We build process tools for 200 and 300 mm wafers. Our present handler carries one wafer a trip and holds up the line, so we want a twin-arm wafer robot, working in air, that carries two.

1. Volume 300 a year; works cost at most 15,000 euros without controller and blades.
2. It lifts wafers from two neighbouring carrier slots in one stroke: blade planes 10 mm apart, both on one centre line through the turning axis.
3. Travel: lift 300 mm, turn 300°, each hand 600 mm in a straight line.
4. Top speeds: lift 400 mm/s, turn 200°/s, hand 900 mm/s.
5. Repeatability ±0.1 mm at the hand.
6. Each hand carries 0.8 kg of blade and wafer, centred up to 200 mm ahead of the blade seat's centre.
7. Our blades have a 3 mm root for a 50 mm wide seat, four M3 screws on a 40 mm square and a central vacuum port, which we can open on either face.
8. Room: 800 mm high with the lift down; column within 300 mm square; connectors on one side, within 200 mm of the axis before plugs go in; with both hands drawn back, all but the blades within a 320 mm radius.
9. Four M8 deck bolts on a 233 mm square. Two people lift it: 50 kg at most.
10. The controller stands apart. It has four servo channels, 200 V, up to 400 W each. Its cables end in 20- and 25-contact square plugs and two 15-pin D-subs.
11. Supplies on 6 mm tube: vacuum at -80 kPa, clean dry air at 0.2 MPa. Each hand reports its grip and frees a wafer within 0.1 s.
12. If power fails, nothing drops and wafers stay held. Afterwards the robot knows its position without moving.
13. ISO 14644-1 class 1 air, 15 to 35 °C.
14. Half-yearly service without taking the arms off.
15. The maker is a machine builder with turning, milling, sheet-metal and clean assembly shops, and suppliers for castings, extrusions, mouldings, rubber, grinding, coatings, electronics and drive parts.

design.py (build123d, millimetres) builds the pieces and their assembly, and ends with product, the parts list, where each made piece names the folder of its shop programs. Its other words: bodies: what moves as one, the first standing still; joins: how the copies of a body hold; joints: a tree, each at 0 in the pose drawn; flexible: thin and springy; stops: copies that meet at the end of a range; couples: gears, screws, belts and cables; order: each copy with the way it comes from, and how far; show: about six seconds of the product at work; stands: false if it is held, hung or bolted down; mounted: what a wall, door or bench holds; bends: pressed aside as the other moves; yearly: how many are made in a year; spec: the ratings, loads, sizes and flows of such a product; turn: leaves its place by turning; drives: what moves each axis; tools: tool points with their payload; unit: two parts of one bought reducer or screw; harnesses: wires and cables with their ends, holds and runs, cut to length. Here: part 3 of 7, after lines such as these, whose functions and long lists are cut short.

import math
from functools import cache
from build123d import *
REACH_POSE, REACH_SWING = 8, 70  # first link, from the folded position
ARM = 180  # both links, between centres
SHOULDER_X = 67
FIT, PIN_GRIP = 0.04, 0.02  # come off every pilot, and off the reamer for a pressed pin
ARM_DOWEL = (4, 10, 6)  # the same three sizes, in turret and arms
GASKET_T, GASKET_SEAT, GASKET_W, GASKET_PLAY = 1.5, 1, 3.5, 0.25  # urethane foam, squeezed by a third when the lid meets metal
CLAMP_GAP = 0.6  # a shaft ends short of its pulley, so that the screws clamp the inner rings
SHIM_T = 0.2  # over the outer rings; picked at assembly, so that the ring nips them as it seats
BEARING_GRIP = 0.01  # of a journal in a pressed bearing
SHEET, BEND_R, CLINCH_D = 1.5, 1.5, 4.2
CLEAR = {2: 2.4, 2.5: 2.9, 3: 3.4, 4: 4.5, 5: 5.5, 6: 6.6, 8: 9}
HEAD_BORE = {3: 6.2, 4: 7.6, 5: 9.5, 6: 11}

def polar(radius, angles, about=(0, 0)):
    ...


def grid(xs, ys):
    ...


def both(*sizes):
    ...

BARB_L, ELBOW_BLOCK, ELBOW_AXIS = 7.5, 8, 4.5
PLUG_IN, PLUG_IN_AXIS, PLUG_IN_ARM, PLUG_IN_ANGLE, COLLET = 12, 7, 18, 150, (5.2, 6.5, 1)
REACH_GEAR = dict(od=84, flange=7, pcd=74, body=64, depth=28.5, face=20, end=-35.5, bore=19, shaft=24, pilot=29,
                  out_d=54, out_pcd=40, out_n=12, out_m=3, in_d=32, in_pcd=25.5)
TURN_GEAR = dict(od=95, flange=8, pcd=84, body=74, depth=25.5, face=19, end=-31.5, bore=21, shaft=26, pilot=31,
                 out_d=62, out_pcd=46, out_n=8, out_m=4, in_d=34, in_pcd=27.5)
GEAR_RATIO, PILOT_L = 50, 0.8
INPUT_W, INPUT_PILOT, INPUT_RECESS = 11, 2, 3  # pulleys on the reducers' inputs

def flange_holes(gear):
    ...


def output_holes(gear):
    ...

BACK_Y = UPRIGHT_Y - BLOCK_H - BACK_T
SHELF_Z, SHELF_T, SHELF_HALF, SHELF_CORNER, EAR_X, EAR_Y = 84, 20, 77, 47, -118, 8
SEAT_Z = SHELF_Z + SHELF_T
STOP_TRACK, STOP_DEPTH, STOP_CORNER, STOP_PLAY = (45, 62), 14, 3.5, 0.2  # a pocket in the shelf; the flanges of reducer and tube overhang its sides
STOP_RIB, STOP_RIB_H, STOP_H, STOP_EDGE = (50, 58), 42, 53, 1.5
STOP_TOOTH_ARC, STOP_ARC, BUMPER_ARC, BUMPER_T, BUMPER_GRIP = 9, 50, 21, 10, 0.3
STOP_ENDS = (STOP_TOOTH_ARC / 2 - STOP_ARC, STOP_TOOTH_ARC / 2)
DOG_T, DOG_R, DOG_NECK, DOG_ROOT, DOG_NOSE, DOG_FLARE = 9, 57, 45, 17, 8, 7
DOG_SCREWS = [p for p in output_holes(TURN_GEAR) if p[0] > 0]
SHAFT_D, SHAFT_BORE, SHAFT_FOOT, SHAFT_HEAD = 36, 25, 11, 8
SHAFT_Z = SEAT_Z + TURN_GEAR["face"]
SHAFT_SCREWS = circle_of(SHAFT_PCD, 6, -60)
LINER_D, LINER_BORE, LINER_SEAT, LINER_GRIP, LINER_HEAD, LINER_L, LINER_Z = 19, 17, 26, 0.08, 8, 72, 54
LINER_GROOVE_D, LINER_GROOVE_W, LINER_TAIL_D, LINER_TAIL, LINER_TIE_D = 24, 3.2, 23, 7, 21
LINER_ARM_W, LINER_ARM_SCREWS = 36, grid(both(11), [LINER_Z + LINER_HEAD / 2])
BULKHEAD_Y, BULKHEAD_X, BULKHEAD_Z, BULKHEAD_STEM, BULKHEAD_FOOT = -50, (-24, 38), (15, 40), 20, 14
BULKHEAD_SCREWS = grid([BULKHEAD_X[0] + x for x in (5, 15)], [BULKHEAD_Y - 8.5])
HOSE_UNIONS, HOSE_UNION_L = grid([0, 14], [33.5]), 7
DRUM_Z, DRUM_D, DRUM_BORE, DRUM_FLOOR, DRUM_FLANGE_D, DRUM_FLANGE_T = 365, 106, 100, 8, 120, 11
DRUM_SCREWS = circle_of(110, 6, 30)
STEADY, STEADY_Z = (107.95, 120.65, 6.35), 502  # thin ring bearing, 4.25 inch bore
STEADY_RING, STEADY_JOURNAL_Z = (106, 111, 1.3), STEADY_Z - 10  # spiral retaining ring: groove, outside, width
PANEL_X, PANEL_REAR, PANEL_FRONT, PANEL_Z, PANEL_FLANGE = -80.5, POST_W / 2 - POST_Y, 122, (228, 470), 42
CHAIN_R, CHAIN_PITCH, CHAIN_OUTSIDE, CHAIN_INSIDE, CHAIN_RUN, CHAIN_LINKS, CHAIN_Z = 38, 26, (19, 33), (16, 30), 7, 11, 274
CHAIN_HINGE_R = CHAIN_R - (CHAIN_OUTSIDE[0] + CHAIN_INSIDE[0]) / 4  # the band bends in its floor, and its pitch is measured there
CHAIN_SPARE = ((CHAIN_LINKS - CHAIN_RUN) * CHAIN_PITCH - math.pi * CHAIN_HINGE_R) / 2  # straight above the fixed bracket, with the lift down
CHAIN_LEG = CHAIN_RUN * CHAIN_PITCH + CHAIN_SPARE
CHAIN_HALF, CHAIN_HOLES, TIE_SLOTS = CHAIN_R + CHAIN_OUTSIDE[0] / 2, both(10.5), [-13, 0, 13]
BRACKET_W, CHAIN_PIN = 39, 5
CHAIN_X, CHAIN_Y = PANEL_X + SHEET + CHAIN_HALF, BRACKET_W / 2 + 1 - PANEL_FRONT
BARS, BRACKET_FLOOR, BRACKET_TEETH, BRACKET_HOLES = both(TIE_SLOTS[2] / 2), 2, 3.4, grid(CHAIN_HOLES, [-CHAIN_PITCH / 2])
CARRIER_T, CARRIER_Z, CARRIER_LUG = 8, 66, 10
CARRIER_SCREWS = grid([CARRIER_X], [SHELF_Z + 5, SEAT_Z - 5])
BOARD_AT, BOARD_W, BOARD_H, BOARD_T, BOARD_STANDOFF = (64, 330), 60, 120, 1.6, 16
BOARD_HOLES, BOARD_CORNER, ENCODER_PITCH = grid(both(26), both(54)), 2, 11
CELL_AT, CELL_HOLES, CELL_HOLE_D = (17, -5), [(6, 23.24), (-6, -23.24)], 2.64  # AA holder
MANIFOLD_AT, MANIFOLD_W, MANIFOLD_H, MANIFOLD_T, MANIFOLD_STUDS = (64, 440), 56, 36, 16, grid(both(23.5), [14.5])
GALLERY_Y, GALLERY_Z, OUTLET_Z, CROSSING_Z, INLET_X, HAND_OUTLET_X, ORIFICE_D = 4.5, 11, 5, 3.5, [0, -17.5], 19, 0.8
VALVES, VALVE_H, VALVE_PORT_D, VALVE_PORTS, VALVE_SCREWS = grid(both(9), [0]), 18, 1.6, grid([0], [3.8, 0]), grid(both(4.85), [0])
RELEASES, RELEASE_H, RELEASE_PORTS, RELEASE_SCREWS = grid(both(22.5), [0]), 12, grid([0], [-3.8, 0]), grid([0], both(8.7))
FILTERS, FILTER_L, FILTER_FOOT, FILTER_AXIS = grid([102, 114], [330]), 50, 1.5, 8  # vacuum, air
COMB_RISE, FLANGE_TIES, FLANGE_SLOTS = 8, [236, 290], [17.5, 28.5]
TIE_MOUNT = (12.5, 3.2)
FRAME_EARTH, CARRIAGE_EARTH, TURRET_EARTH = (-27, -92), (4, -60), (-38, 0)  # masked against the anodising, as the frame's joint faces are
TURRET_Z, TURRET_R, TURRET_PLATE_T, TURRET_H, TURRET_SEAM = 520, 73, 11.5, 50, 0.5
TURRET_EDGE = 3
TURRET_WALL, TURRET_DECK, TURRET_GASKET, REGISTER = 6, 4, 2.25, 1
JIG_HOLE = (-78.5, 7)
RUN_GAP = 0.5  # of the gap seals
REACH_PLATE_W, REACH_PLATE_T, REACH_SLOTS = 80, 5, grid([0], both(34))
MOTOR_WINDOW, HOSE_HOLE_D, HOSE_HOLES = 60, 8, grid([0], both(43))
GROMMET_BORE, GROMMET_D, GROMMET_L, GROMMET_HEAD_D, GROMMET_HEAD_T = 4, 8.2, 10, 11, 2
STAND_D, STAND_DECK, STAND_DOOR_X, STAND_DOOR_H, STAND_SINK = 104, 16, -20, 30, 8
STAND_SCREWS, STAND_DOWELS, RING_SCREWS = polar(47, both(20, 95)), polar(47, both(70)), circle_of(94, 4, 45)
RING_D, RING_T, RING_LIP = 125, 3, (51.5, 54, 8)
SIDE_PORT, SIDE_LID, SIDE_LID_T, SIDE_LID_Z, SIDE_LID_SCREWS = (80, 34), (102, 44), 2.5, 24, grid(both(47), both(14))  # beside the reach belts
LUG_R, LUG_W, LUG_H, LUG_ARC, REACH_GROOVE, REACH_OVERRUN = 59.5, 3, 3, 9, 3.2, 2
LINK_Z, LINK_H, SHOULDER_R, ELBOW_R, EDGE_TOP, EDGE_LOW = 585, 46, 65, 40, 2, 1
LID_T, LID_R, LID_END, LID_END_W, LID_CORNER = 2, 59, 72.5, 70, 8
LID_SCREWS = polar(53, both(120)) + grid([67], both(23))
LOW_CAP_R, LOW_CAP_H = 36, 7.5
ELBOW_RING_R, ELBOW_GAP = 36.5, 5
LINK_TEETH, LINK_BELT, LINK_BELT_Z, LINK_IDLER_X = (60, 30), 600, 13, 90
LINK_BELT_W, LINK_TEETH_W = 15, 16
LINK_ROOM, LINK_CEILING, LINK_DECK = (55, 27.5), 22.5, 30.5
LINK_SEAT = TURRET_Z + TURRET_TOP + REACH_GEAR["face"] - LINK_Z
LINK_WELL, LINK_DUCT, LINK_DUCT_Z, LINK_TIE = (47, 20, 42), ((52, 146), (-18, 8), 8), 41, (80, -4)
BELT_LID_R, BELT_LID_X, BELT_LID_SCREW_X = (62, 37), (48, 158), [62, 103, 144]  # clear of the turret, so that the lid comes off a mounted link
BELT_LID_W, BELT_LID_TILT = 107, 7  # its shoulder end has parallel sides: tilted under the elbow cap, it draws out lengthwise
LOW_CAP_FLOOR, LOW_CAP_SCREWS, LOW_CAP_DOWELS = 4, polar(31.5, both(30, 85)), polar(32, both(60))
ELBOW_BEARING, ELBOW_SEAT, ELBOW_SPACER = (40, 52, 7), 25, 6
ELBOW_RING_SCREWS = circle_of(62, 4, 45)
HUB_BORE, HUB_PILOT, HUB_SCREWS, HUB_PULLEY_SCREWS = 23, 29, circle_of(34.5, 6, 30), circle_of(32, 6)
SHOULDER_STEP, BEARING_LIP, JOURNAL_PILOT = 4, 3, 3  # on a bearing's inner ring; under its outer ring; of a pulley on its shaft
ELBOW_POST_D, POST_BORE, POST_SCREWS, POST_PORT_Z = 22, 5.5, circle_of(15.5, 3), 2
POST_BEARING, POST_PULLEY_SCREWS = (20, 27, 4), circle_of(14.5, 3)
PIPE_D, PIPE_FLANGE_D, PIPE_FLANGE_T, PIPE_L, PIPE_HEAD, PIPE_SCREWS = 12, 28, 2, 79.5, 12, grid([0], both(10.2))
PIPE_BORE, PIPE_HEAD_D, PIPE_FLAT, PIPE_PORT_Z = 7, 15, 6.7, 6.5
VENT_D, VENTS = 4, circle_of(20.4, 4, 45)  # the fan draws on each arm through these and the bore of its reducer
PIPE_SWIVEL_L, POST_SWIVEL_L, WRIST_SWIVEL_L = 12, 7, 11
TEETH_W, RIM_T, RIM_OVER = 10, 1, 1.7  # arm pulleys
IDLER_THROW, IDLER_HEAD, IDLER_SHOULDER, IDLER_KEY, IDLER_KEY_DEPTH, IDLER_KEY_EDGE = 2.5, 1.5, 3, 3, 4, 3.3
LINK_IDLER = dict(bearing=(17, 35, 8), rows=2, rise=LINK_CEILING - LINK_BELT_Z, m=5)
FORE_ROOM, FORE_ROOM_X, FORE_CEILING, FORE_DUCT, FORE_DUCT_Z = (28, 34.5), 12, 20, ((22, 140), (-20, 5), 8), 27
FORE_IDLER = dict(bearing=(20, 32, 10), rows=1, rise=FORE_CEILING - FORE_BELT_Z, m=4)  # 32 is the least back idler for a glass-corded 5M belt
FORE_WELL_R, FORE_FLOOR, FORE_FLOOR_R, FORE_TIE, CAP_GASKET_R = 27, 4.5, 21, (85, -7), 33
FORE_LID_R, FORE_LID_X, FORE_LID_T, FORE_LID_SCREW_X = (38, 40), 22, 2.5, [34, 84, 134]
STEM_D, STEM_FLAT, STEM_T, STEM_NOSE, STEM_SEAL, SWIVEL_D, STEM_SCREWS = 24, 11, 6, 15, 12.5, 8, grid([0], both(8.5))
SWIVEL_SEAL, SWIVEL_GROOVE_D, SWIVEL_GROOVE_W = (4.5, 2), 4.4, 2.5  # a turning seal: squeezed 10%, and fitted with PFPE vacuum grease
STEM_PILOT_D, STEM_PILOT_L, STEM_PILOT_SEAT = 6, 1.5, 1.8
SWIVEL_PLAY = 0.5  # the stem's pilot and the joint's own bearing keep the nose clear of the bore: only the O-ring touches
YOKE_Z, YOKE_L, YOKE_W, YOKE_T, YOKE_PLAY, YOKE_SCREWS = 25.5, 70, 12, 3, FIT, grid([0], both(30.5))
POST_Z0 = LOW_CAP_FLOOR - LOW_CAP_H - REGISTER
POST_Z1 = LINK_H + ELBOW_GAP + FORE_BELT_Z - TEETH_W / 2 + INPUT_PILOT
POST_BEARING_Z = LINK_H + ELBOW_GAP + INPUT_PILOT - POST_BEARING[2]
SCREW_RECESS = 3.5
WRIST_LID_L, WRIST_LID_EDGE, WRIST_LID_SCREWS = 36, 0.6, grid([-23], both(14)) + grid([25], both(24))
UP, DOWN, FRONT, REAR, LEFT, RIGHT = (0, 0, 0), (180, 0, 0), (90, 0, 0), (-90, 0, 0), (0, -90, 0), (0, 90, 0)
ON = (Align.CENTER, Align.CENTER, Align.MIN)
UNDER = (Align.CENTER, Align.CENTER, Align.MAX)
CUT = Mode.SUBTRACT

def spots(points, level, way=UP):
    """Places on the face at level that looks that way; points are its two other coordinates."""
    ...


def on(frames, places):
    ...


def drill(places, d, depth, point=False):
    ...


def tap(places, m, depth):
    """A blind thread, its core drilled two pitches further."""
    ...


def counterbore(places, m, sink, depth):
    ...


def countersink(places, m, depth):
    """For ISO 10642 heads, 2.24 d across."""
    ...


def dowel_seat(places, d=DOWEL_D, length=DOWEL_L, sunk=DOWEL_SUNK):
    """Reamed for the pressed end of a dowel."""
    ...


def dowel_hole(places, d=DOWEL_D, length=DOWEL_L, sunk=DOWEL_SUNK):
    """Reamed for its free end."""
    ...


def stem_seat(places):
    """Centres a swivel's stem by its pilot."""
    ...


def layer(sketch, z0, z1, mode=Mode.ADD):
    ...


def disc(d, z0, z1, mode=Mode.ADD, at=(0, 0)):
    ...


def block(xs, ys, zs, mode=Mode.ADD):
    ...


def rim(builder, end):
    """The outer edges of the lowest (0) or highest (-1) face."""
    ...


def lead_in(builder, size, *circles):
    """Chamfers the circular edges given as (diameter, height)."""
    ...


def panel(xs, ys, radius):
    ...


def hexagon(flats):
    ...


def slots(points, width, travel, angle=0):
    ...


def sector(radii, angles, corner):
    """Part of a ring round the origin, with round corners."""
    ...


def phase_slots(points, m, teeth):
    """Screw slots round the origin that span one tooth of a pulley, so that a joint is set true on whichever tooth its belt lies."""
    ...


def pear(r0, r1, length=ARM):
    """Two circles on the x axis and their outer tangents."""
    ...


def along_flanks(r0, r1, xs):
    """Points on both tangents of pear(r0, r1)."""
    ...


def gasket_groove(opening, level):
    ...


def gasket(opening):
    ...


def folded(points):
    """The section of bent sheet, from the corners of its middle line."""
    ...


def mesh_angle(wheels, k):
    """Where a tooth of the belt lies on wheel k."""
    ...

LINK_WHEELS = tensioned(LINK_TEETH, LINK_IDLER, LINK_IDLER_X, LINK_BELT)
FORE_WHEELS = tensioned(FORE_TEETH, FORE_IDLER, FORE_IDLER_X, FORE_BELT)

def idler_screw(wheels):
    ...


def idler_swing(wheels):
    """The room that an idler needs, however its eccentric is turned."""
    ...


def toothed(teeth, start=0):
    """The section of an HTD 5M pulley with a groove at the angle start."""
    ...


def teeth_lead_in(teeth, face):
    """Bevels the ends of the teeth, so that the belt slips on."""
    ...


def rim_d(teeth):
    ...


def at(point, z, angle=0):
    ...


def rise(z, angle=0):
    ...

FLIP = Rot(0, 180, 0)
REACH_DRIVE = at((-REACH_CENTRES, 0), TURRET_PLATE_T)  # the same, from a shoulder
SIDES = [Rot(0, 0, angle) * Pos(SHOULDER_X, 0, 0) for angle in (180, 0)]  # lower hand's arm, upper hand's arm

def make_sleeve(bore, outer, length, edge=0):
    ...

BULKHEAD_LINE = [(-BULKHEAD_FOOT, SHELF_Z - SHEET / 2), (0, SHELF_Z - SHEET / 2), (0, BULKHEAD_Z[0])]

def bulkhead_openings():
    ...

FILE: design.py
def make_plug_bracket():
    """Hangs under the shelf, outside the turn belt. All that goes to the turret parts here, so that the belt comes off over the loose ends."""
    with BuildPart() as bracket:
        extrude(Plane.YZ.offset(BULKHEAD_X[0]) * folded(BULKHEAD_LINE), BULKHEAD_STEM, dir=(1, 0, 0))
        block(BULKHEAD_X, both(SHEET / 2), BULKHEAD_Z)
        extrude(Plane.XZ * bulkhead_openings(), SHEET, both=True, mode=CUT)
        drill(spots([(x, y - BULKHEAD_Y) for x, y in BULKHEAD_SCREWS], SHELF_Z), CLEAR[4], SHEET)
    return bracket.part


def make_tie_mount():
    """The tie passes under its bridge along y."""
    wide, high = TIE_MOUNT
    with BuildPart() as mount:
        layer(panel(both(wide / 2), both(wide / 2), 1), 0, 1.2)
        Box(6, 4, high, align=ON)
        block(both(1.5), both(2), (1.2, 2.4), CUT)
    return mount.part


def make_hose_grommet():
    """Its head lies on z = 0; pushed into its hole, it closes on the hose."""
    with BuildPart() as grommet:
        disc(GROMMET_HEAD_D, 0, GROMMET_HEAD_T)
        fillet(rim(grommet, -1), GROMMET_HEAD_T / 2)
        disc(GROMMET_D, -GROMMET_L, 0)
        disc(GROMMET_BORE, -GROMMET_L, GROMMET_HEAD_T, CUT)
        lead_in(grommet, 0.6, (GROMMET_D, -GROMMET_L), (GROMMET_BORE, -GROMMET_L))
    return grommet.part

def make_chain_carrier():
    """Stands out from the shelf's front edge and takes the chain's moving end."""
    length, middle = PANEL_FRONT - SHELF_HALF, CHAIN_Y + SHELF_HALF
    bracket = CHAIN_Z - (CHAIN_RUN + 0.5) * CHAIN_PITCH - CARRIER_Z
    with BuildPart() as carrier:
        block(both(CARRIER_T / 2), (-length, 0), (0, SEAT_Z - CARRIER_Z))
        extrude(Plane.YZ * panel((-2 * length, -CARRIER_LUG), (SHELF_Z - CARRIER_Z - 1.5, SEAT_Z), 3), CARRIER_T, both=True, mode=CUT)
        drill(spots([(0, z - CARRIER_Z) for _, z in CARRIER_SCREWS], 0, REAR), CLEAR[4], CARRIER_LUG)
        drill(spots([(middle + y, bracket) for y in CHAIN_HOLES], CARRIER_T / 2, RIGHT), 3, CARRIER_T)
    return carrier.part


def chain_band(depth):
    with BuildSketch() as shape:
        with BuildLine():
            Line((CHAIN_R, -CHAIN_LEG), (CHAIN_R, 0))
            CenterArc((0, 0), CHAIN_R, 0, 180)
            Line((-CHAIN_R, 0), (-CHAIN_R, -CHAIN_SPARE))
        trace(line_width=depth)
    return shape.sketch


def make_drag_chain():
    """About the middle of its loop, with the lift down; the moving run is at +x. It bends at film hinges in its floor, so no pins wear."""
    (high, wide), (_, inside) = CHAIN_OUTSIDE, CHAIN_INSIDE

    def links(shift):
        runs = [(k + shift) * CHAIN_PITCH - CHAIN_LEG for k in range(CHAIN_LINKS)]
        return [at((CHAIN_R, run), 0) if run < 0 else rise(0, math.degrees(run / CHAIN_HINGE_R)) * Pos(CHAIN_R, 0, 0) for run in runs]

    with BuildPart() as chain:
        layer(chain_band(high), *both(wide / 2))
        layer(chain_band(CHAIN_INSIDE[0]), *both(inside / 2), CUT)
        with Locations(*links(0.5)):  # windows between the cross bars
            Box(high, 0.4 * CHAIN_PITCH, inside, align=(Align.MIN, Align.CENTER, Align.CENTER), mode=CUT)
        with Locations(*on(links(0), [Pos(-CHAIN_INSIDE[0] / 2 + 0.5, 0, 0)])):  # slits between the links
            Box(high, 1, wide, align=(Align.MIN, Align.CENTER, Align.CENTER), mode=CUT)
        with Locations((-CHAIN_R, CHAIN_PIN - CHAIN_SPARE), (CHAIN_R, CHAIN_PIN - CHAIN_LEG)):
            Cylinder(CHAIN_PIN / 2, wide, mode=CUT)
    return chain.part


def make_chain_bracket():
    """Lies on z = 0. The chain snaps onto the pins at +y; the bundles are tied to the two teeth."""
    high, wide = CHAIN_OUTSIDE
    tip = -CHAIN_PITCH - COMB_RISE - 5
    with BuildPart() as bracket:
        block(both(BRACKET_W / 2), (-CHAIN_PITCH, 2 * CHAIN_PIN), (0, high))
        block(both(wide / 2), (-CHAIN_PITCH, 0), (BRACKET_FLOOR, high), CUT)
        block(both(wide / 2), (0, 2 * CHAIN_PIN), (0, high), CUT)
        with Locations(*spots([(CHAIN_PIN, high / 2)], wide / 2, RIGHT), *spots([(CHAIN_PIN, high / 2)], -wide / 2, LEFT)):
            Cylinder(CHAIN_PIN / 2, 0.8, align=UNDER)
        for x in BARS:
            block((x - 3, x + 3), (tip, 4 - CHAIN_PITCH), (1.4, BRACKET_TEETH))
            block((x - 4.5, x + 4.5), (tip, tip + 2), (1.4, BRACKET_TEETH))
        countersink(spots(BRACKET_HOLES, BRACKET_FLOOR), 3, BRACKET_FLOOR)
    return bracket.part


def make_junction_board():
    with BuildPart() as board:
        layer(panel(both(BOARD_W / 2), both(BOARD_H / 2), BOARD_CORNER), 0, BOARD_T)
        drill(spots(BOARD_HOLES, BOARD_T), 3.2, BOARD_T)
        drill(on([at(CELL_AT, 0)], spots(CELL_HOLES, BOARD_T)), CELL_HOLE_D, BOARD_T)
    return board.part


MANIFOLD_ENDS = list(zip(both(MANIFOLD_W / 2), (LEFT, RIGHT)))
GALLERIES = [spot for end in MANIFOLD_ENDS for spot in spots([(-GALLERY_Y, GALLERY_Z)], *end)] + spots([(GALLERY_Y, GALLERY_Z)], *MANIFOLD_ENDS[1])  # air, air, vacuum
CROSSINGS = [spot for end in MANIFOLD_ENDS for spot in spots([(0, CROSSING_Z)], *end)]  # lower hand, upper hand
INLETS = spots(grid(INLET_X, [GALLERY_Z]), MANIFOLD_H / 2, REAR)  # vacuum, air
OUTLETS = spots(grid(both(VALVES[1][0], HAND_OUTLET_X), [OUTLET_Z]), -MANIFOLD_H / 2, FRONT)  # lower and upper switch, lower and upper hand


def make_valve_manifold():
    """All that serves the lower hand lies at -x. A crossing joins each hand to its switch, its vacuum valve and its release valve."""
    with BuildPart() as manifold:
        Box(MANIFOLD_W, MANIFOLD_H, MANIFOLD_T, align=ON)
        drill(spots(MANIFOLD_STUDS, MANIFOLD_T), CLEAR[3], MANIFOLD_T)
        duct(GALLERIES[0], MANIFOLD_W)
        drill([GALLERIES[1]], 4, 6)
        duct(GALLERIES[2], MANIFOLD_W / 2 + VALVES[1][0])
        for valves, (supply, _) in ((RELEASES, RELEASE_PORTS), (VALVES, VALVE_PORTS)):
            drill(on(spots(valves, MANIFOLD_T), [at(supply, 0)]), VALVE_PORT_D, MANIFOLD_T - GALLERY_Z)
            drill(spots(valves, MANIFOLD_T), VALVE_PORT_D, MANIFOLD_T - CROSSING_Z)
        for mouth in CROSSINGS:
            duct(mouth, MANIFOLD_W / 2 - VALVES[1][0])
        for inlet, y in zip(INLETS, both(GALLERY_Y)):
            drill([inlet], 2.5, MANIFOLD_H / 2 + y)
        drill(OUTLETS, 2.5, MANIFOLD_H / 2, point=True)
        tap(INLETS + OUTLETS, 5, 6)
        tap(on(spots(VALVES, MANIFOLD_T), spots(VALVE_SCREWS, 0)), 3, 8)
        tap(on(spots(RELEASES, MANIFOLD_T), spots(RELEASE_SCREWS, 0)), 2, 5)
    return manifold.part


VALVE_LEAD, RELEASE_LEAD = Location((0, 24, VALVE_H + 2.5), FRONT), Location((0, -24, RELEASE_H - 3), FRONT)


def make_vacuum_valve():
    """Stands on its pad; the coil and its lead are at +y."""
    with BuildPart() as valve:
        block(both(7.5), (-9, 9), (0, VALVE_H))
        block(both(7.3), (9, 33), (0.5, VALVE_H))
        block(both(4), (VALVE_LEAD.position.Y, 33), (VALVE_H, VALVE_H + 5))
        drill(spots(VALVE_SCREWS, VALVE_H), 3.2, VALVE_H)
        drill(spots(VALVE_PORTS, 0, DOWN), VALVE_PORT_D, 4)
        layer(slots([(0, VALVE_PORTS[0][1] / 2)], 2, VALVE_PORTS[0][1], 90), 3, 5, CUT)
    return valve.part


def make_release_valve():
    """Stands on its pad, shut; the coil and its lead are at -y."""
    with BuildPart() as valve:
        block(both(5), both(11), (0, RELEASE_H))
        block(both(4.8), (RELEASE_LEAD.position.Y, -11), (0.5, RELEASE_H))
        drill(spots(RELEASE_SCREWS, RELEASE_H), 2.2, RELEASE_H)
        drill(spots(RELEASE_PORTS, 0, DOWN), VALVE_PORT_D, 4)
    return valve.part


def make_line_filter():
    """Its origin is the hole in its foot. It lies in a supply line, so that its flow never reverses."""
    with BuildPart() as case:
        block(both(4), (-4, FILTER_L), (0, FILTER_FOOT))
        block(both(2), (16, FILTER_L), (0, 6))
        with Locations(Location((0, FILTER_AXIS + FILTER_L / 2, FILTER_AXIS), FRONT)):
            Cylinder(5, FILTER_L - 6)
            Cylinder(4, FILTER_L)
            Cylinder(2, FILTER_L, mode=CUT)
        drill(spots([(0, FILTER_AXIS)], FILTER_AXIS, FRONT), 6, PLUG_IN)
        disc(CLEAR[3], 0, FILTER_FOOT, CUT)
    return case.part


def make_barb(m, hose_bore):
    """Its thread points to -z."""
    with BuildPart() as barb:
        disc(m, -m, 0)
        layer(hexagon(m + 1.5 if m < 5 else m + 2), 0, 2.5)
        disc(hose_bore, 2.5, 5)
        with Locations(rise(5)):
            Cone(0.65 * hose_bore, 0.45 * hose_bore, 2.5, align=ON)
        disc(min(m / 2, 0.7 * hose_bore), -m, BARB_L, CUT)
    return barb.part


def make_air_throttle():
    with BuildPart() as throttle:
        add(make_barb(5, 2.5))
        add(make_sleeve(ORIFICE_D, 4, 0.5))
    return throttle.part


UNION_TIPS = [rise(BARB_L), rise(2.5 - HOSE_UNION_L - BARB_L) * FLIP]


def make_hose_union():
    """A barb at each end; its thread passes the bracket toward -z."""
    with BuildPart() as union:
        add(make_barb(5, 2.5))
        disc(5, -HOSE_UNION_L, 0)
        with Locations(UNION_TIPS[1] * rise(-2.5)):
            Cylinder(1.25, 2.5, align=UNDER)
            Cone(1.625, 1.125, 2.5, align=ON)
        drill(UNION_TIPS, 1.75, 2 * BARB_L)
    return union.part


ELBOW_BARB = Location((ELBOW_BLOCK / 2, 0, ELBOW_AXIS), RIGHT)


def make_barb_elbow():
    """Its thread points to -z."""
    with BuildPart() as elbow:
        Box(ELBOW_BLOCK, ELBOW_BLOCK, ELBOW_BLOCK, align=ON)
        disc(5, -5, 0)
        add(ELBOW_BARB * make_barb(3, 2.5))
        disc(2.5, -5, ELBOW_AXIS + 1.5, CUT)
        drill([ELBOW_BARB], 1.5, ELBOW_BLOCK / 2)
    return elbow.part


# ================================================================ turn axis and turret
LINER_SCREW = spots([(0, LINER_HEAD / 2)], -LINER_ARM_W / 2, FRONT)
LINER_GROOVES = [(LINER_GROOVE_D, LINER_HEAD / 2), (LINER_TIE_D, -LINER_TAIL / 2)]  # for the set screw, and for the cable tie


def make_turn_shaft():
    length, flange = DRUM_Z - SHAFT_Z, TURN_GEAR["out_d"]
    with BuildPart() as shaft:
        disc(SHAFT_D - FIT, 0, length + JOURNAL_PILOT)
        disc(flange, 0, SHAFT_FOOT)
        disc(flange, length - SHAFT_HEAD, length)
        disc(TURN_GEAR["pilot"] - FIT, -PILOT_L, 0)
        disc(SHAFT_BORE, 0, length + JOURNAL_PILOT, CUT)
        disc(TURN_GEAR["shaft"] + 2, -REGISTER, INPUT_PILOT, CUT)
        lead_in(shaft, 0.5, (SHAFT_D - FIT, length + JOURNAL_PILOT), (SHAFT_BORE, length + JOURNAL_PILOT), (SHAFT_BORE, INPUT_PILOT))
        drill(spots(output_holes(TURN_GEAR), SHAFT_FOOT), CLEAR[4], SHAFT_FOOT)
        drill(spots(SHAFT_SCREWS, length), 4, SHAFT_HEAD)
    return shaft.part


def make_turn_dog():
    """Lies on the turn shaft's foot; its nose meets the cushioned stop a degree past either end of the range."""
    with BuildPart() as dog:
        with BuildSketch() as outline:
            Circle(TURN_GEAR["out_d"] / 2)
            Rectangle(DOG_R, DOG_ROOT, align=(Align.MIN, Align.CENTER))
            fillet(outline.vertices().filter_by(lambda v: 0 < v.X < DOG_NECK), DOG_FLARE)
            split(bisect_by=Plane.YZ)
            Circle(SHAFT_D / 2 + 0.1, mode=CUT)
            with Locations(*grid([DOG_NECK + DOG_R / 2], both((DOG_NOSE + DOG_R) / 2))):
                RectangleRounded(DOG_R, DOG_R, DOG_FLARE, mode=CUT)
        extrude(amount=DOG_T)
        drill(spots(DOG_SCREWS, DOG_T), CLEAR[4], DOG_T)
    return dog.part


def stop_tiers():
    """Outline and height of the turn stop's shoe, rib and tooth."""
    return [(sector((STOP_TRACK[0] + STOP_PLAY, STOP_TRACK[1] - STOP_PLAY), STOP_ENDS, STOP_EDGE), STOP_DEPTH - STOP_PLAY),
            (sector(STOP_RIB, STOP_ENDS, STOP_EDGE), STOP_RIB_H), (sector(STOP_RIB, both(STOP_TOOTH_ARC / 2), STOP_EDGE), STOP_H)]


def make_turn_stop():
    """Captive in the shelf between two bumpers. Struck at full speed it gives 6 degrees, and takes the 4.5 J with 1.8 kN."""
    with BuildPart() as stop:
        for outline, high in stop_tiers():
            layer(outline, 0, high)
    return stop.part


def bumper_outline():
    return sector([side + grip for side, grip in zip(STOP_TRACK, both(BUMPER_GRIP / 2))], both(BUMPER_ARC / 2), STOP_CORNER)


def make_turn_bumper():
    """Polyurethane of 80 Shore A, pressed in between the sides of its pocket. It is lower than the pocket, so that it can bulge."""
    with BuildPart() as pad:
        layer(bumper_outline(), 0, BUMPER_T)
    return pad.part


def make_cable_liner():
    """Stands still, and keeps cables and hoses off the reducer's spinning bore. They are tied into the half shell at its foot."""
    with BuildPart() as liner:
        disc(LINER_D, 0, LINER_L)
        disc(LINER_SEAT + LINER_GRIP, 0, LINER_HEAD)
        disc(LINER_TAIL_D, -LINER_TAIL, 0)
        disc(LINER_BORE, -LINER_TAIL, LINER_L, CUT)
        lead_in(liner, 0.4, (LINER_SEAT + LINER_GRIP, 0), (LINER_BORE, LINER_L), (LINER_BORE, -LINER_TAIL))
        for d, z in LINER_GROOVES:
            add(rise(z - LINER_GROOVE_W / 2) * make_sleeve(d, LINER_ARM_W, LINER_GROOVE_W), mode=CUT)
        block(both(LINER_SEAT), (-LINER_SEAT, 0), (-LINER_TAIL, 0), CUT)
    return liner.part


def make_liner_arm():
    """Reaches from the carriage's back to under the turn reducer."""
    with BuildPart() as arm:
        disc(LINER_ARM_W, 0, LINER_HEAD)
        block(both(LINER_ARM_W / 2), (0, BACK_Y), (0, LINER_HEAD))
        disc(LINER_SEAT, 0, LINER_HEAD, CUT)
        drill(LINER_SCREW, 3, LINER_ARM_W / 2)
        tap(spots([(x, z - LINER_Z) for x, z in LINER_ARM_SCREWS], BACK_Y, REAR), 4, 10)
    return arm.part


def make_motor_drum():
    """Joins turn shaft and turret, and holds the two reach motors. Its bearing sits between a shoulder and a retaining ring."""
    length = TURRET_Z + REGISTER - DRUM_Z
    with BuildPart() as drum:
        disc(DRUM_D, 0, length)
        disc(STEADY[0] - FIT, STEADY_JOURNAL_Z - DRUM_Z, length)
        disc(STEADY[0] + SHOULDER_STEP, STEADY_Z + STEADY[2] - DRUM_Z, length)
        disc(DRUM_FLANGE_D - FIT, length - DRUM_FLANGE_T, length)
        disc(DRUM_BORE, DRUM_FLOOR, length, CUT)
        disc(SHAFT_D, 0, DRUM_FLOOR, CUT)
        lead_in(drum, 0.3, (STEADY[0] - FIT, STEADY_JOURNAL_Z - DRUM_Z), (DRUM_FLANGE_D - FIT, length), (SHAFT_D, 0))
        drill(spots(SHAFT_SCREWS, DRUM_FLOOR), CLEAR[4], DRUM_FLOOR)
        drill(spots([TURRET_EARTH], DRUM_FLOOR), 4, DRUM_FLOOR)
        add(rise(STEADY_Z - DRUM_Z - STEADY_RING[2]) * make_sleeve(*STEADY_RING), mode=CUT)
        tap(spots(DRUM_SCREWS, length), 4, 7.5)
    return drum.part


def turret_outline(inset=0):
    return slots([(0, 0)], 2 * (TURRET_R - inset), 2 * SHOULDER_X)


def turret_opening(grown):
    return turret_outline(TURRET_GASKET + GASKET_W - grown)


def make_turret_gasket():
    return gasket(turret_opening)


STEM_Z = LINK_Z + LINK_DECK - PIPE_L - 5 - STEM_T - TURRET_Z  # floor of the shoulder stem's pocket
DRUM_SINK = 4.5


def make_turret_plate():
    top = TURRET_PLATE_T
    with BuildPart() as plate:
        layer(turret_outline(), 0, top)
        chamfer(rim(plate, 0) + rim(plate, -1), TURRET_SEAM)
        drill(spots([JIG_HOLE], TURRET_R, REAR), 5, 10, point=True)
        disc(DRUM_FLANGE_D, 0, REGISTER, CUT)
        gasket_groove(turret_opening, top)
        with BuildSketch() as window:
            Circle(DRUM_BORE / 2)
            Rectangle(DRUM_BORE, MOTOR_WINDOW, mode=Mode.INTERSECT)
            fillet(window.vertices().filter_by(lambda v: abs(v.Y) > 1), 5)
        extrude(amount=top, mode=CUT)
        drill(spots(HOSE_HOLES, top), HOSE_HOLE_D, top)
        counterbore(spots(DRUM_SCREWS, top), 4, DRUM_SINK, top)
        for side in SIDES:
            layer(side * slots([(0, STEM_D / 2)], STEM_D + 2, STEM_D, 90), STEM_Z, top, CUT)
        stem_seat(on(SIDES, [rise(STEM_Z)]))
        countersink(on(SIDES, on([rise(0, 90)], spots(STEM_SCREWS, REGISTER, DOWN))), 2.5, top)
        drill(on(SIDES, on([rise(0, 90)], spots(STEM_SCREWS, 0, DOWN))), HEAD_BORE[3], REGISTER)
        tap(on(SIDES, spots(STAND_SCREWS, top)), 4, 8)
        dowel_seat(on(SIDES, spots(STAND_DOWELS, top)), *ARM_DOWEL)
        drill(on(SIDES, on([REACH_DRIVE], spots(REACH_SLOTS, 0))), 4, top)
    return plate.part


def make_reducer_stand():
    """Open toward the motor, for the belt."""
    ledge, spigot = TURRET_H - TURRET_DECK, REACH_GEAR["od"]
    with BuildPart() as stand:
        disc(STAND_D, 0, ledge)
        disc(spigot, ledge, TURRET_H)
        disc(spigot, 0, TURRET_H - STAND_DECK, CUT)
        disc(REACH_GEAR["body"] + FIT, 0, TURRET_H, CUT)
        lead_in(stand, 0.5, (spigot, TURRET_H), (REACH_GEAR["body"] + FIT, TURRET_H))
        block((-STAND_D, STAND_DOOR_X), both(STAND_D), (0, STAND_DOOR_H), CUT)
        tap(spots(flange_holes(REACH_GEAR), TURRET_H), 3, 10)
        tap(spots(RING_SCREWS, ledge), 3, 7)
        counterbore(spots(STAND_SCREWS, ledge), 4, STAND_SINK, ledge)
        dowel_hole(spots(STAND_DOWELS, 0, DOWN), *ARM_DOWEL)
    return stand.part


TURRET_FACES = spots([(0, SIDE_LID_Z)], -TURRET_R, FRONT) + spots([(0, SIDE_LID_Z)], TURRET_R, REAR)  # from the cover's underside


def side_opening(grown):
    return panel(both(SIDE_PORT[0] / 2 + grown), both(SIDE_PORT[1] / 2 + grown), 5 + grown)


def make_side_gasket():
    return gasket(side_opening)


def make_side_lid():
    """With both lids off, a key reaches the screws that clamp the reach motors' plates."""
    return lid(panel(both(SIDE_LID[0] / 2), both(SIDE_LID[1] / 2), LID_CORNER), SIDE_LID_T, SIDE_LID_SCREWS, 2.5, edge=WRIST_LID_EDGE)


def make_turret_cover():
    with BuildPart() as hood:
        layer(turret_outline(), 0, TURRET_H)
        fillet(rim(hood, -1), TURRET_EDGE)
        layer(turret_outline(TURRET_WALL), 0, TURRET_H - TURRET_DECK, CUT)
        for face in TURRET_FACES:
            extrude(face * side_opening(0), -TURRET_WALL, mode=CUT)
            extrude(face * side_opening(GASKET_W + GASKET_PLAY), -GASKET_SEAT, mode=CUT)
        tap(on(TURRET_FACES, spots(SIDE_LID_SCREWS, 0)), 2.5, 4)
        drill(on(SIDES, [rise(TURRET_H)]), REACH_GEAR["od"] + 0.2, TURRET_DECK)
        drill(on(SIDES, spots(RING_SCREWS, TURRET_H)), CLEAR[3], TURRET_DECK)
    return hood.part


def stop_track(arc, width):
    """An arc behind the shoulder, with round ends."""
    with BuildSketch() as shape:
        with BuildLine(mode=Mode.PRIVATE):
            track = CenterArc((0, 0), LUG_R, 180 - arc / 2, arc)
        SlotArc(track, width)
    return shape.sketch


def make_shoulder_ring():
    """Clamps the turret cover; its lip runs inside the link as a gap seal, and its lug ends the link's swing."""
    inner, outer, high = RING_LIP
    with BuildPart() as ring:
        disc(RING_D, 0, RING_T)
        disc(2 * outer, RING_T, high)
        disc(2 * inner, RING_T, high, CUT)
        disc(REACH_GEAR["od"] + 0.2, 0, RING_T, CUT)
        countersink(spots(RING_SCREWS, RING_T), 3, RING_T)
        layer(stop_track(LUG_ARC, LUG_W), RING_T, RING_T + LUG_H)
    return ring.part


SHOULDER_PULLEY_Z, SHOULDER_PULLEY_SINK = REACH_GEAR["flange"] + SHEET, 5.5
OWN_HOLES = flange_holes(REACH_GEAR)[::3]  # these hold the reducer while the pulley is off
SHARED_HOLES = [p for p in flange_holes(REACH_GEAR) if p not in OWN_HOLES]


def shoulder_flange_outline():
    with BuildSketch() as shape:
        Circle(rim_d(LINK_TEETH[0]) / 2)
        Circle(REACH_GEAR["body"] / 2 + 0.15, mode=CUT)
        for holes, d in ((SHARED_HOLES, CLEAR[3]), (OWN_HOLES, HEAD_BORE[3])):
            with Locations(*holes):
                Circle(d / 2, mode=CUT)
    return shape.sketch


def make_shoulder_flange():
    """Clamped under the shoulder pulley; it keeps the belt up."""
    with BuildPart() as flange:
        layer(shoulder_flange_outline(), 0, SHEET)
    return flange.part


def make_shoulder_pulley():
    """Stands still on the reducer's flange."""
    high = LINK_TEETH_W
    with BuildPart() as pulley:
        layer(toothed(LINK_TEETH[0], mesh_angle(LINK_WHEELS, 0) + REACH_POSE), 0, high)
        add(teeth_lead_in(LINK_TEETH[0], rise(high)), mode=CUT)
        disc(REACH_GEAR["body"] + FIT, 0, high, CUT)
        lead_in(pulley, 0.5, (REACH_GEAR["body"] + FIT, 0))
        counterbore(spots(SHARED_HOLES, high), 3, SHOULDER_PULLEY_SINK, high)
        drill(spots(OWN_HOLES, high), HEAD_BORE[3], high)
    return pulley.part


# ================================================================ first link
ELBOW = Pos(ARM, 0, 0)
ELBOW_ANGLE, WRIST_ANGLE = 180 - 2 * REACH_POSE, REACH_POSE - 180
LID_PLAY = 0.15
BELT_LID_SCREWS = along_flanks(BELT_LID_R[0] - 3.8, BELT_LID_R[1] - 4.5, BELT_LID_SCREW_X)


def link_lid_outline(inset):
    """Round over the shoulder, tapering to a square end."""
    radius, x, y = LID_R - inset, LID_END - inset, LID_END_W / 2 - inset
    angle = math.degrees(math.atan2(y, x) + math.acos(radius / math.hypot(x, y)))
    low, high = polar(radius, both(angle))
    with BuildSketch() as shape:
        with BuildLine():
            FilletPolyline(low, (x, -y), (x, y), high, radius=LID_CORNER - inset)
            ThreePointArc(high, (-radius, 0), low)
        make_face()
    return shape.sketch


def belt_lid_outline(inset):
    with BuildSketch() as shape:
        add(pear(BELT_LID_R[0] - inset, BELT_LID_R[1] - inset))
        with Locations((sum(BELT_LID_X) / 2, 0)):
            Rectangle(BELT_LID_X[1] - BELT_LID_X[0] - 2 * inset, BELT_LID_W - 2 * inset, mode=Mode.INTERSECT)
        fillet(shape.vertices(), 3.5 - inset)
    return shape.sketch


def link_opening(grown):
    return pear(LINK_WELL[0] + grown, LINK_WELL[1] + grown, LINK_WELL[2])


def make_link_gasket():
    return gasket(link_opening)


def link_room():
    with BuildSketch() as room:
        add([pear(*LINK_ROOM), idler_swing(LINK_WHEELS)])
    return room.sketch


def make_link():
    _, outer, _ = ELBOW_BEARING
    with BuildPart() as link:
        layer(pear(SHOULDER_R, ELBOW_R), 0, LINK_H)
        fillet(rim(link, -1), EDGE_TOP)
        fillet(rim(link, 0), EDGE_LOW)
        layer(link_lid_outline(0), LINK_H - LID_T, LINK_H, CUT)
        tap(spots(LID_SCREWS, LINK_H - LID_T), 3, 7)
        # belt room, hose duct and screw well
        layer(link_room(), 0, LINK_CEILING, CUT)
        layer(panel(*LINK_DUCT), 0, LINK_DUCT_Z, CUT)
        layer(pear(*LINK_WELL), LINK_DECK, LINK_H, CUT)
        gasket_groove(link_opening, LINK_H - LID_T)
        layer(belt_lid_outline(0), 0, LID_T, CUT)
        tap(spots(BELT_LID_SCREWS, LID_T, DOWN), 2.5, 5)
        tap(spots(idler_screw(LINK_WHEELS), LINK_CEILING, DOWN), LINK_IDLER["m"], 13.5)
        # seat on the reducer and the groove for the stop lug
        disc(REACH_GEAR["out_d"], LINK_SEAT, LINK_CEILING)
        disc(REACH_GEAR["pilot"] - FIT, LINK_SEAT - PILOT_L, LINK_SEAT)
        disc(REACH_GEAR["shaft"] + 2, 0, LINK_SEAT + INPUT_PILOT, CUT)
        disc(PIPE_D, 0, LINK_DECK, CUT)
        drill(spots(output_holes(REACH_GEAR), LINK_DECK), CLEAR[3], LINK_DECK)
        drill(spots(PIPE_SCREWS, LINK_DECK), 2.5, LINK_DECK)
        drill(spots(VENTS, LINK_DECK), VENT_D, LINK_DECK)
        layer(stop_track(2 * (REACH_SWING + REACH_OVERRUN) + LUG_ARC, LUG_W + 1), 0, REACH_GROOVE, CUT)
        # elbow bearings' bore
        disc(outer, ELBOW_SEAT, LINK_H, CUT, (ARM, 0))
        disc(outer - BEARING_LIP, 0, ELBOW_SEAT, CUT, (ARM, 0))
        lead_in(link, 0.4, (outer, LINK_H))
        tap(on([ELBOW], spots(ELBOW_RING_SCREWS, LINK_H) + spots(LOW_CAP_SCREWS, 0, DOWN)), 3, 7)
        dowel_seat(on([ELBOW], spots(LOW_CAP_DOWELS, 0, DOWN)), *ARM_DOWEL)
    return link.part


def lid(outline, thickness, screws, m, edge=0):
    with BuildPart() as plate:
        layer(outline, 0, thickness)
        if edge:
            chamfer(rim(plate, -1), edge)
        countersink(spots(screws, thickness), m, thickness)
    return plate.part


def make_link_lid():
    return lid(link_lid_outline(LID_PLAY), LID_T, LID_SCREWS, 3)


def make_belt_lid():
    with BuildPart() as plate:
        layer(belt_lid_outline(LID_PLAY), 0, LID_T)
        disc(RING_D + 2 * RUN_GAP, 0, LID_T, CUT)
        disc(2 * (LOW_CAP_R + LID_PLAY), 0, LID_T, CUT, (ARM, 0))
        countersink(spots(BELT_LID_SCREWS, 0, DOWN), 2.5, LID_T)
    return plate.part


def make_lower_elbow_cap():
    """Carries the elbow post. Two dowels take the forearm belt's torque; the gap in the spigot lets the hose in."""
    spigot, floor = 2 * LINK_ROOM[1] - FIT, LOW_CAP_FLOOR - LOW_CAP_H
    with BuildPart() as cap:
        disc(2 * LOW_CAP_R, -LOW_CAP_H, 0)
        fillet(rim(cap, 0), EDGE_LOW)
        disc(spigot, 0, 1.5)
        disc(spigot - 4, floor, 1.5, CUT)
        block((-LOW_CAP_R, 0), both(6), (0, 1.5), CUT)
        disc(ELBOW_POST_D, POST_Z0, floor, CUT)
        countersink(spots(LOW_CAP_SCREWS + POST_SCREWS, -LOW_CAP_H, DOWN), 3, LOW_CAP_H)
        dowel_hole(spots(LOW_CAP_DOWELS, 0), *ARM_DOWEL)
    return cap.part

def bearing_ring(radius, thickness, bearing, screws, m):
    """Clamps a pair of outer rings through a shim, and closes round the shaft's collar as a gap seal."""
    bore, outer, _ = bearing
    with BuildPart() as ring:
        disc(2 * radius, 0, thickness)
        chamfer(rim(ring, -1), 0.4)
        disc(outer - FIT, SHIM_T - REGISTER, 0)
        disc(outer - 4, -REGISTER, 0, CUT)
        disc(bore + SHOULDER_STEP + 2 * RUN_GAP, 0, thickness, CUT)
        countersink(spots(screws, thickness), m, thickness)
    return ring.part


def make_elbow_ring():
    return bearing_ring(ELBOW_RING_R, ELBOW_GAP - RUN_GAP, ELBOW_BEARING, ELBOW_RING_SCREWS, 3)


def shim(bearing):
    return make_sleeve(bearing[1] - 4, bearing[1] - 0.3, SHIM_T)


def make_elbow_shim():
    return shim(ELBOW_BEARING)


def make_outer_spacer(stock=0):
    return rise(-stock) * make_sleeve(ELBOW_BEARING[1] - 4, ELBOW_BEARING[1] - 0.1, ELBOW_SPACER + 2 * stock)


def make_inner_spacer(stock=0):
    return rise(-stock) * make_sleeve(ELBOW_BEARING[0] + 0.1, ELBOW_BEARING[0] + SHOULDER_STEP, ELBOW_SPACER + 2 * stock)


ELBOW_FLANGE_Z = LINK_BELT_Z + LINK_TEETH_W / 2
HUB_Z = ELBOW_FLANGE_Z - JOURNAL_PILOT + CLAMP_GAP


def make_elbow_hub():
    """Turns with the forearm, which is screwed to its top. The bearing in its mouth steadies the elbow post."""
    bore, collar, top = ELBOW_BEARING[0], LINK_H - REGISTER - HUB_Z, LINK_H + ELBOW_GAP - HUB_Z
    with BuildPart() as hub:
        disc(bore, 0, collar)
        disc(bore + SHOULDER_STEP, collar, top)
        disc(HUB_PILOT - FIT, top, top + INPUT_PILOT)
        disc(HUB_BORE, 0, top + INPUT_PILOT, CUT)
        drill([rise(top + INPUT_PILOT)], POST_BEARING[1] + BEARING_GRIP, POST_BEARING[2] + RUN_GAP)  # the outer ring finds its own height
        lead_in(hub, 0.4, (bore, 0))
        lead_in(hub, 0.3, (HUB_PILOT - FIT, top + INPUT_PILOT), (POST_BEARING[1] + BEARING_GRIP, top + INPUT_PILOT))
        tap(spots(HUB_SCREWS, top) + spots(HUB_PULLEY_SCREWS, 0, DOWN), 3, 8)
    return hub.part


def make_elbow_flange():
    """Lies between the elbow pulley and the inner rings, and keeps the belt down."""
    bore, high = ELBOW_BEARING[0], ELBOW_SEAT - ELBOW_FLANGE_Z
    with BuildPart() as flange:
        disc(rim_d(LINK_TEETH[1]), 0, RIM_T)
        disc(bore + SHOULDER_STEP, 0, high)
        disc(bore + FIT, 0, high, CUT)
    return flange.part


def make_elbow_pulley():
    """Clamps the inner rings through its flange. The belt runs at z = 0."""
    bore, (low, high) = ELBOW_BEARING[0], both(LINK_TEETH_W / 2)
    with BuildPart() as pulley:
        layer(toothed(LINK_TEETH[1], mesh_angle(LINK_WHEELS, 1) - ELBOW_ANGLE), low, high)
        disc(bore + FIT, high - JOURNAL_PILOT, high, CUT)
        disc(HUB_BORE, low, high, CUT)
        disc(bore - 1.5, low, low + SCREW_RECESS, CUT)
        drill(spots(HUB_PULLEY_SCREWS, high), CLEAR[3], high - low)
    return pulley.part


def swivel_bore(places, depth):
    """Bored for a stem's O-ring, with a lead-in of 20 degrees."""
    drill(places, SWIVEL_D, depth, point=True)
    with Locations(*places):
        Cone(SWIVEL_D / 2, SWIVEL_D / 2 + math.tan(math.radians(20)), 1, align=UNDER, mode=CUT)


POST_PORT = spots([(0, POST_PORT_Z - POST_Z0)], 0.5 - ELBOW_POST_D / 2, LEFT)
PIPE_PORT = spots([(0, PIPE_PORT_Z)], PIPE_FLAT, RIGHT)
STEM_PORT = spots([(0, STEM_T / 2)], STEM_FLAT, RIGHT)


def make_elbow_post():
    """Stands still in the link, and is the vacuum pipe through the elbow. A bearing under its pulley takes the belt's pull."""
    length, port = POST_Z1 - POST_Z0, POST_PORT_Z - POST_Z0
    with BuildPart() as post:
        disc(ELBOW_POST_D - FIT, 0, POST_BEARING_Z - POST_Z0)
        disc(POST_BEARING[0], 0, length)
        lead_in(post, 0.3, (ELBOW_POST_D - FIT, 0), (POST_BEARING[0], length))
        swivel_bore([rise(length)], POST_SWIVEL_L)
        drill([rise(length)], POST_BORE, length - port + 2, point=True)
        drill(POST_PORT, 3, ELBOW_POST_D / 2)
        drill(on(POST_PORT, [rise(1)]), 6, 1)
        tap(spots(POST_PULLEY_SCREWS, length) + spots(POST_SCREWS, 0, DOWN), 3, 8)
    return post.part


def make_shoulder_pipe():
    """Turns with the link and leads the vacuum through the reducer."""
    with BuildPart() as pipe:
        disc(PIPE_D - FIT, -PIPE_L, 0)
        disc(PIPE_HEAD_D, 0, PIPE_HEAD)
        lead_in(pipe, 0.4, (PIPE_D - FIT, -PIPE_L), (PIPE_HEAD_D, PIPE_HEAD))
        disc(PIPE_FLANGE_D, 0, PIPE_FLANGE_T)
        swivel_bore(spots([(0, 0)], -PIPE_L, DOWN), PIPE_SWIVEL_L)
        drill(spots([(0, 0)], -PIPE_L, DOWN), PIPE_BORE, PIPE_L + PIPE_PORT_Z + 2, point=True)
        block((PIPE_FLAT, PIPE_D), both(PIPE_D), (PIPE_FLANGE_T, PIPE_HEAD), CUT)
        drill(PIPE_PORT, 3, PIPE_FLAT)
        drill(spots(PIPE_SCREWS, PIPE_FLANGE_T), CLEAR[2.5], PIPE_FLANGE_T)
        drill(spots(VENTS, PIPE_FLANGE_T), VENT_D, PIPE_FLANGE_T)
    return pipe.part


def make_swivel_stem():
    """The still half of a vacuum swivel: a pilot, an M3 port at +x and a nose with an O-ring."""
    tip, seal = STEM_T + STEM_NOSE, STEM_T + STEM_SEAL
    with BuildPart() as stem:
        disc(STEM_D, 0, STEM_T)
        disc(STEM_PILOT_D - FIT, -STEM_PILOT_L, 0)
        disc(SWIVEL_D - SWIVEL_PLAY, STEM_T, tip)
        add(rise(seal - SWIVEL_GROOVE_W / 2) * make_sleeve(SWIVEL_GROOVE_D, SWIVEL_D, SWIVEL_GROOVE_W), mode=CUT)
        chamfer(rim(stem, -1), 0.4)
        block((STEM_FLAT, STEM_D), both(STEM_D), (0, STEM_T), CUT)
        drill([rise(tip)], 2.5, tip - STEM_T / 2 + 1, point=True)
        drill(STEM_PORT, 2, STEM_FLAT)
        tap(STEM_PORT, 3, 4.5)
        drill(spots(STEM_SCREWS, STEM_T), 2.5, STEM_T)
    return stem.part


def make_o_ring(bore, cord):
    with BuildPart() as ring:
        Torus((bore + cord) / 2, cord / 2)
    return ring.part


def idler_low(idler):
    return -idler["rows"] * idler["bearing"][2] / 2


def idler_seats(idler):
    return [rise(idler_low(idler) + row * idler["bearing"][2]) for row in range(idler["rows"])]


def idler_clamp(idler):
    """The seat of the screw's head, which lies 1 under the eccentric's face."""
    return spots([(IDLER_THROW, 0)], idler_low(idler) - IDLER_HEAD + idler["m"] + 1, DOWN)


def idler_socket(idler):
    return Location((IDLER_KEY_EDGE - idler["bearing"][0] / 2, 0, idler_low(idler) - IDLER_HEAD), DOWN)


def eccentric(idler):
    """A key in its hexagon socket tightens the belt, and holds it while the screw beside it is done up. The belt runs at z = 0."""
    bore, low = idler["bearing"][0], idler_low(idler)
    with BuildPart() as stud:
        disc(bore + IDLER_SHOULDER, low - IDLER_HEAD, low)
        disc(bore + BEARING_GRIP, low, idler["rise"])
        chamfer(rim(stud, -1), 0.3)
        drill(idler_clamp(idler), CLEAR[idler["m"]], idler["rise"] - low)
        drill(on(idler_clamp(idler), [FLIP]), HEAD_BORE[idler["m"]], idler["m"] + 1)
        drill([idler_socket(idler)], IDLER_KEY, IDLER_KEY_DEPTH + 1.5, point=True)
        extrude(idler_socket(idler) * hexagon(IDLER_KEY), -IDLER_KEY_DEPTH, mode=CUT)
    return stud.part


def make_link_idler_eccentric():
    return eccentric(LINK_IDLER)


def make_idler_eccentric():
    """The forearm's. Its screw holds 2.7 N m; the belt's peak pull gives 0.9."""
    return eccentric(FORE_IDLER)


# ================================================================ forearm
FORE_LID_SCREWS = along_flanks(FORE_LID_R[0] - 4.5, FORE_LID_R[1] - 3, FORE_LID_SCREW_X) + polar(FORE_LID_R[1] - 3, both(50), (ARM, 0))


def forearm_lid_outline(inset):
    with BuildSketch() as shape:
        add(pear(FORE_LID_R[0] - inset, FORE_LID_R[1] - inset))
        with Locations((FORE_LID_X + inset, 0)):
            Rectangle(ARM, ARM, align=(Align.MAX, Align.CENTER), mode=CUT)
        fillet(shape.vertices().group_by(Axis.X)[0], 3.5 - inset)
    return shape.sketch


def forearm_room():
    with BuildSketch() as room:
        add([pear(*FORE_ROOM), idler_swing(FORE_WHEELS)])
        with Locations((FORE_ROOM_X, 0)):
            Rectangle(ARM, ARM, align=(Align.MAX, Align.CENTER), mode=CUT)
        Circle(FORE_FLOOR_R, mode=CUT)
        fillet(room.vertices().group_by(Axis.X)[0], 3.5)
    return room.sketch


def forearm_duct():
    """Leaves a land for the eccentric, however it is turned."""
    with BuildSketch() as shape:
        add(panel(*FORE_DUCT))
        with Locations(*idler_screw(FORE_WHEELS)):
            Circle(FORE_IDLER["bearing"][0] / 2 + IDLER_THROW, mode=CUT)
        fillet(shape.vertices().sort_by_distance(idler_screw(FORE_WHEELS)[0])[:2], FORE_DUCT[2])
    return shape.sketch


def yoke_outline(play=0):
    return slots([(0, 0)], YOKE_W + play, YOKE_L - YOKE_W, 90)


def hub_slots():
    return phase_slots(HUB_SCREWS, 3, LINK_TEETH[1])


def elbow_opening(grown):
    with BuildSketch() as shape:
        Circle(CAP_GASKET_R + grown)
    return shape.sketch


def make_elbow_gasket():
    return gasket(elbow_opening)
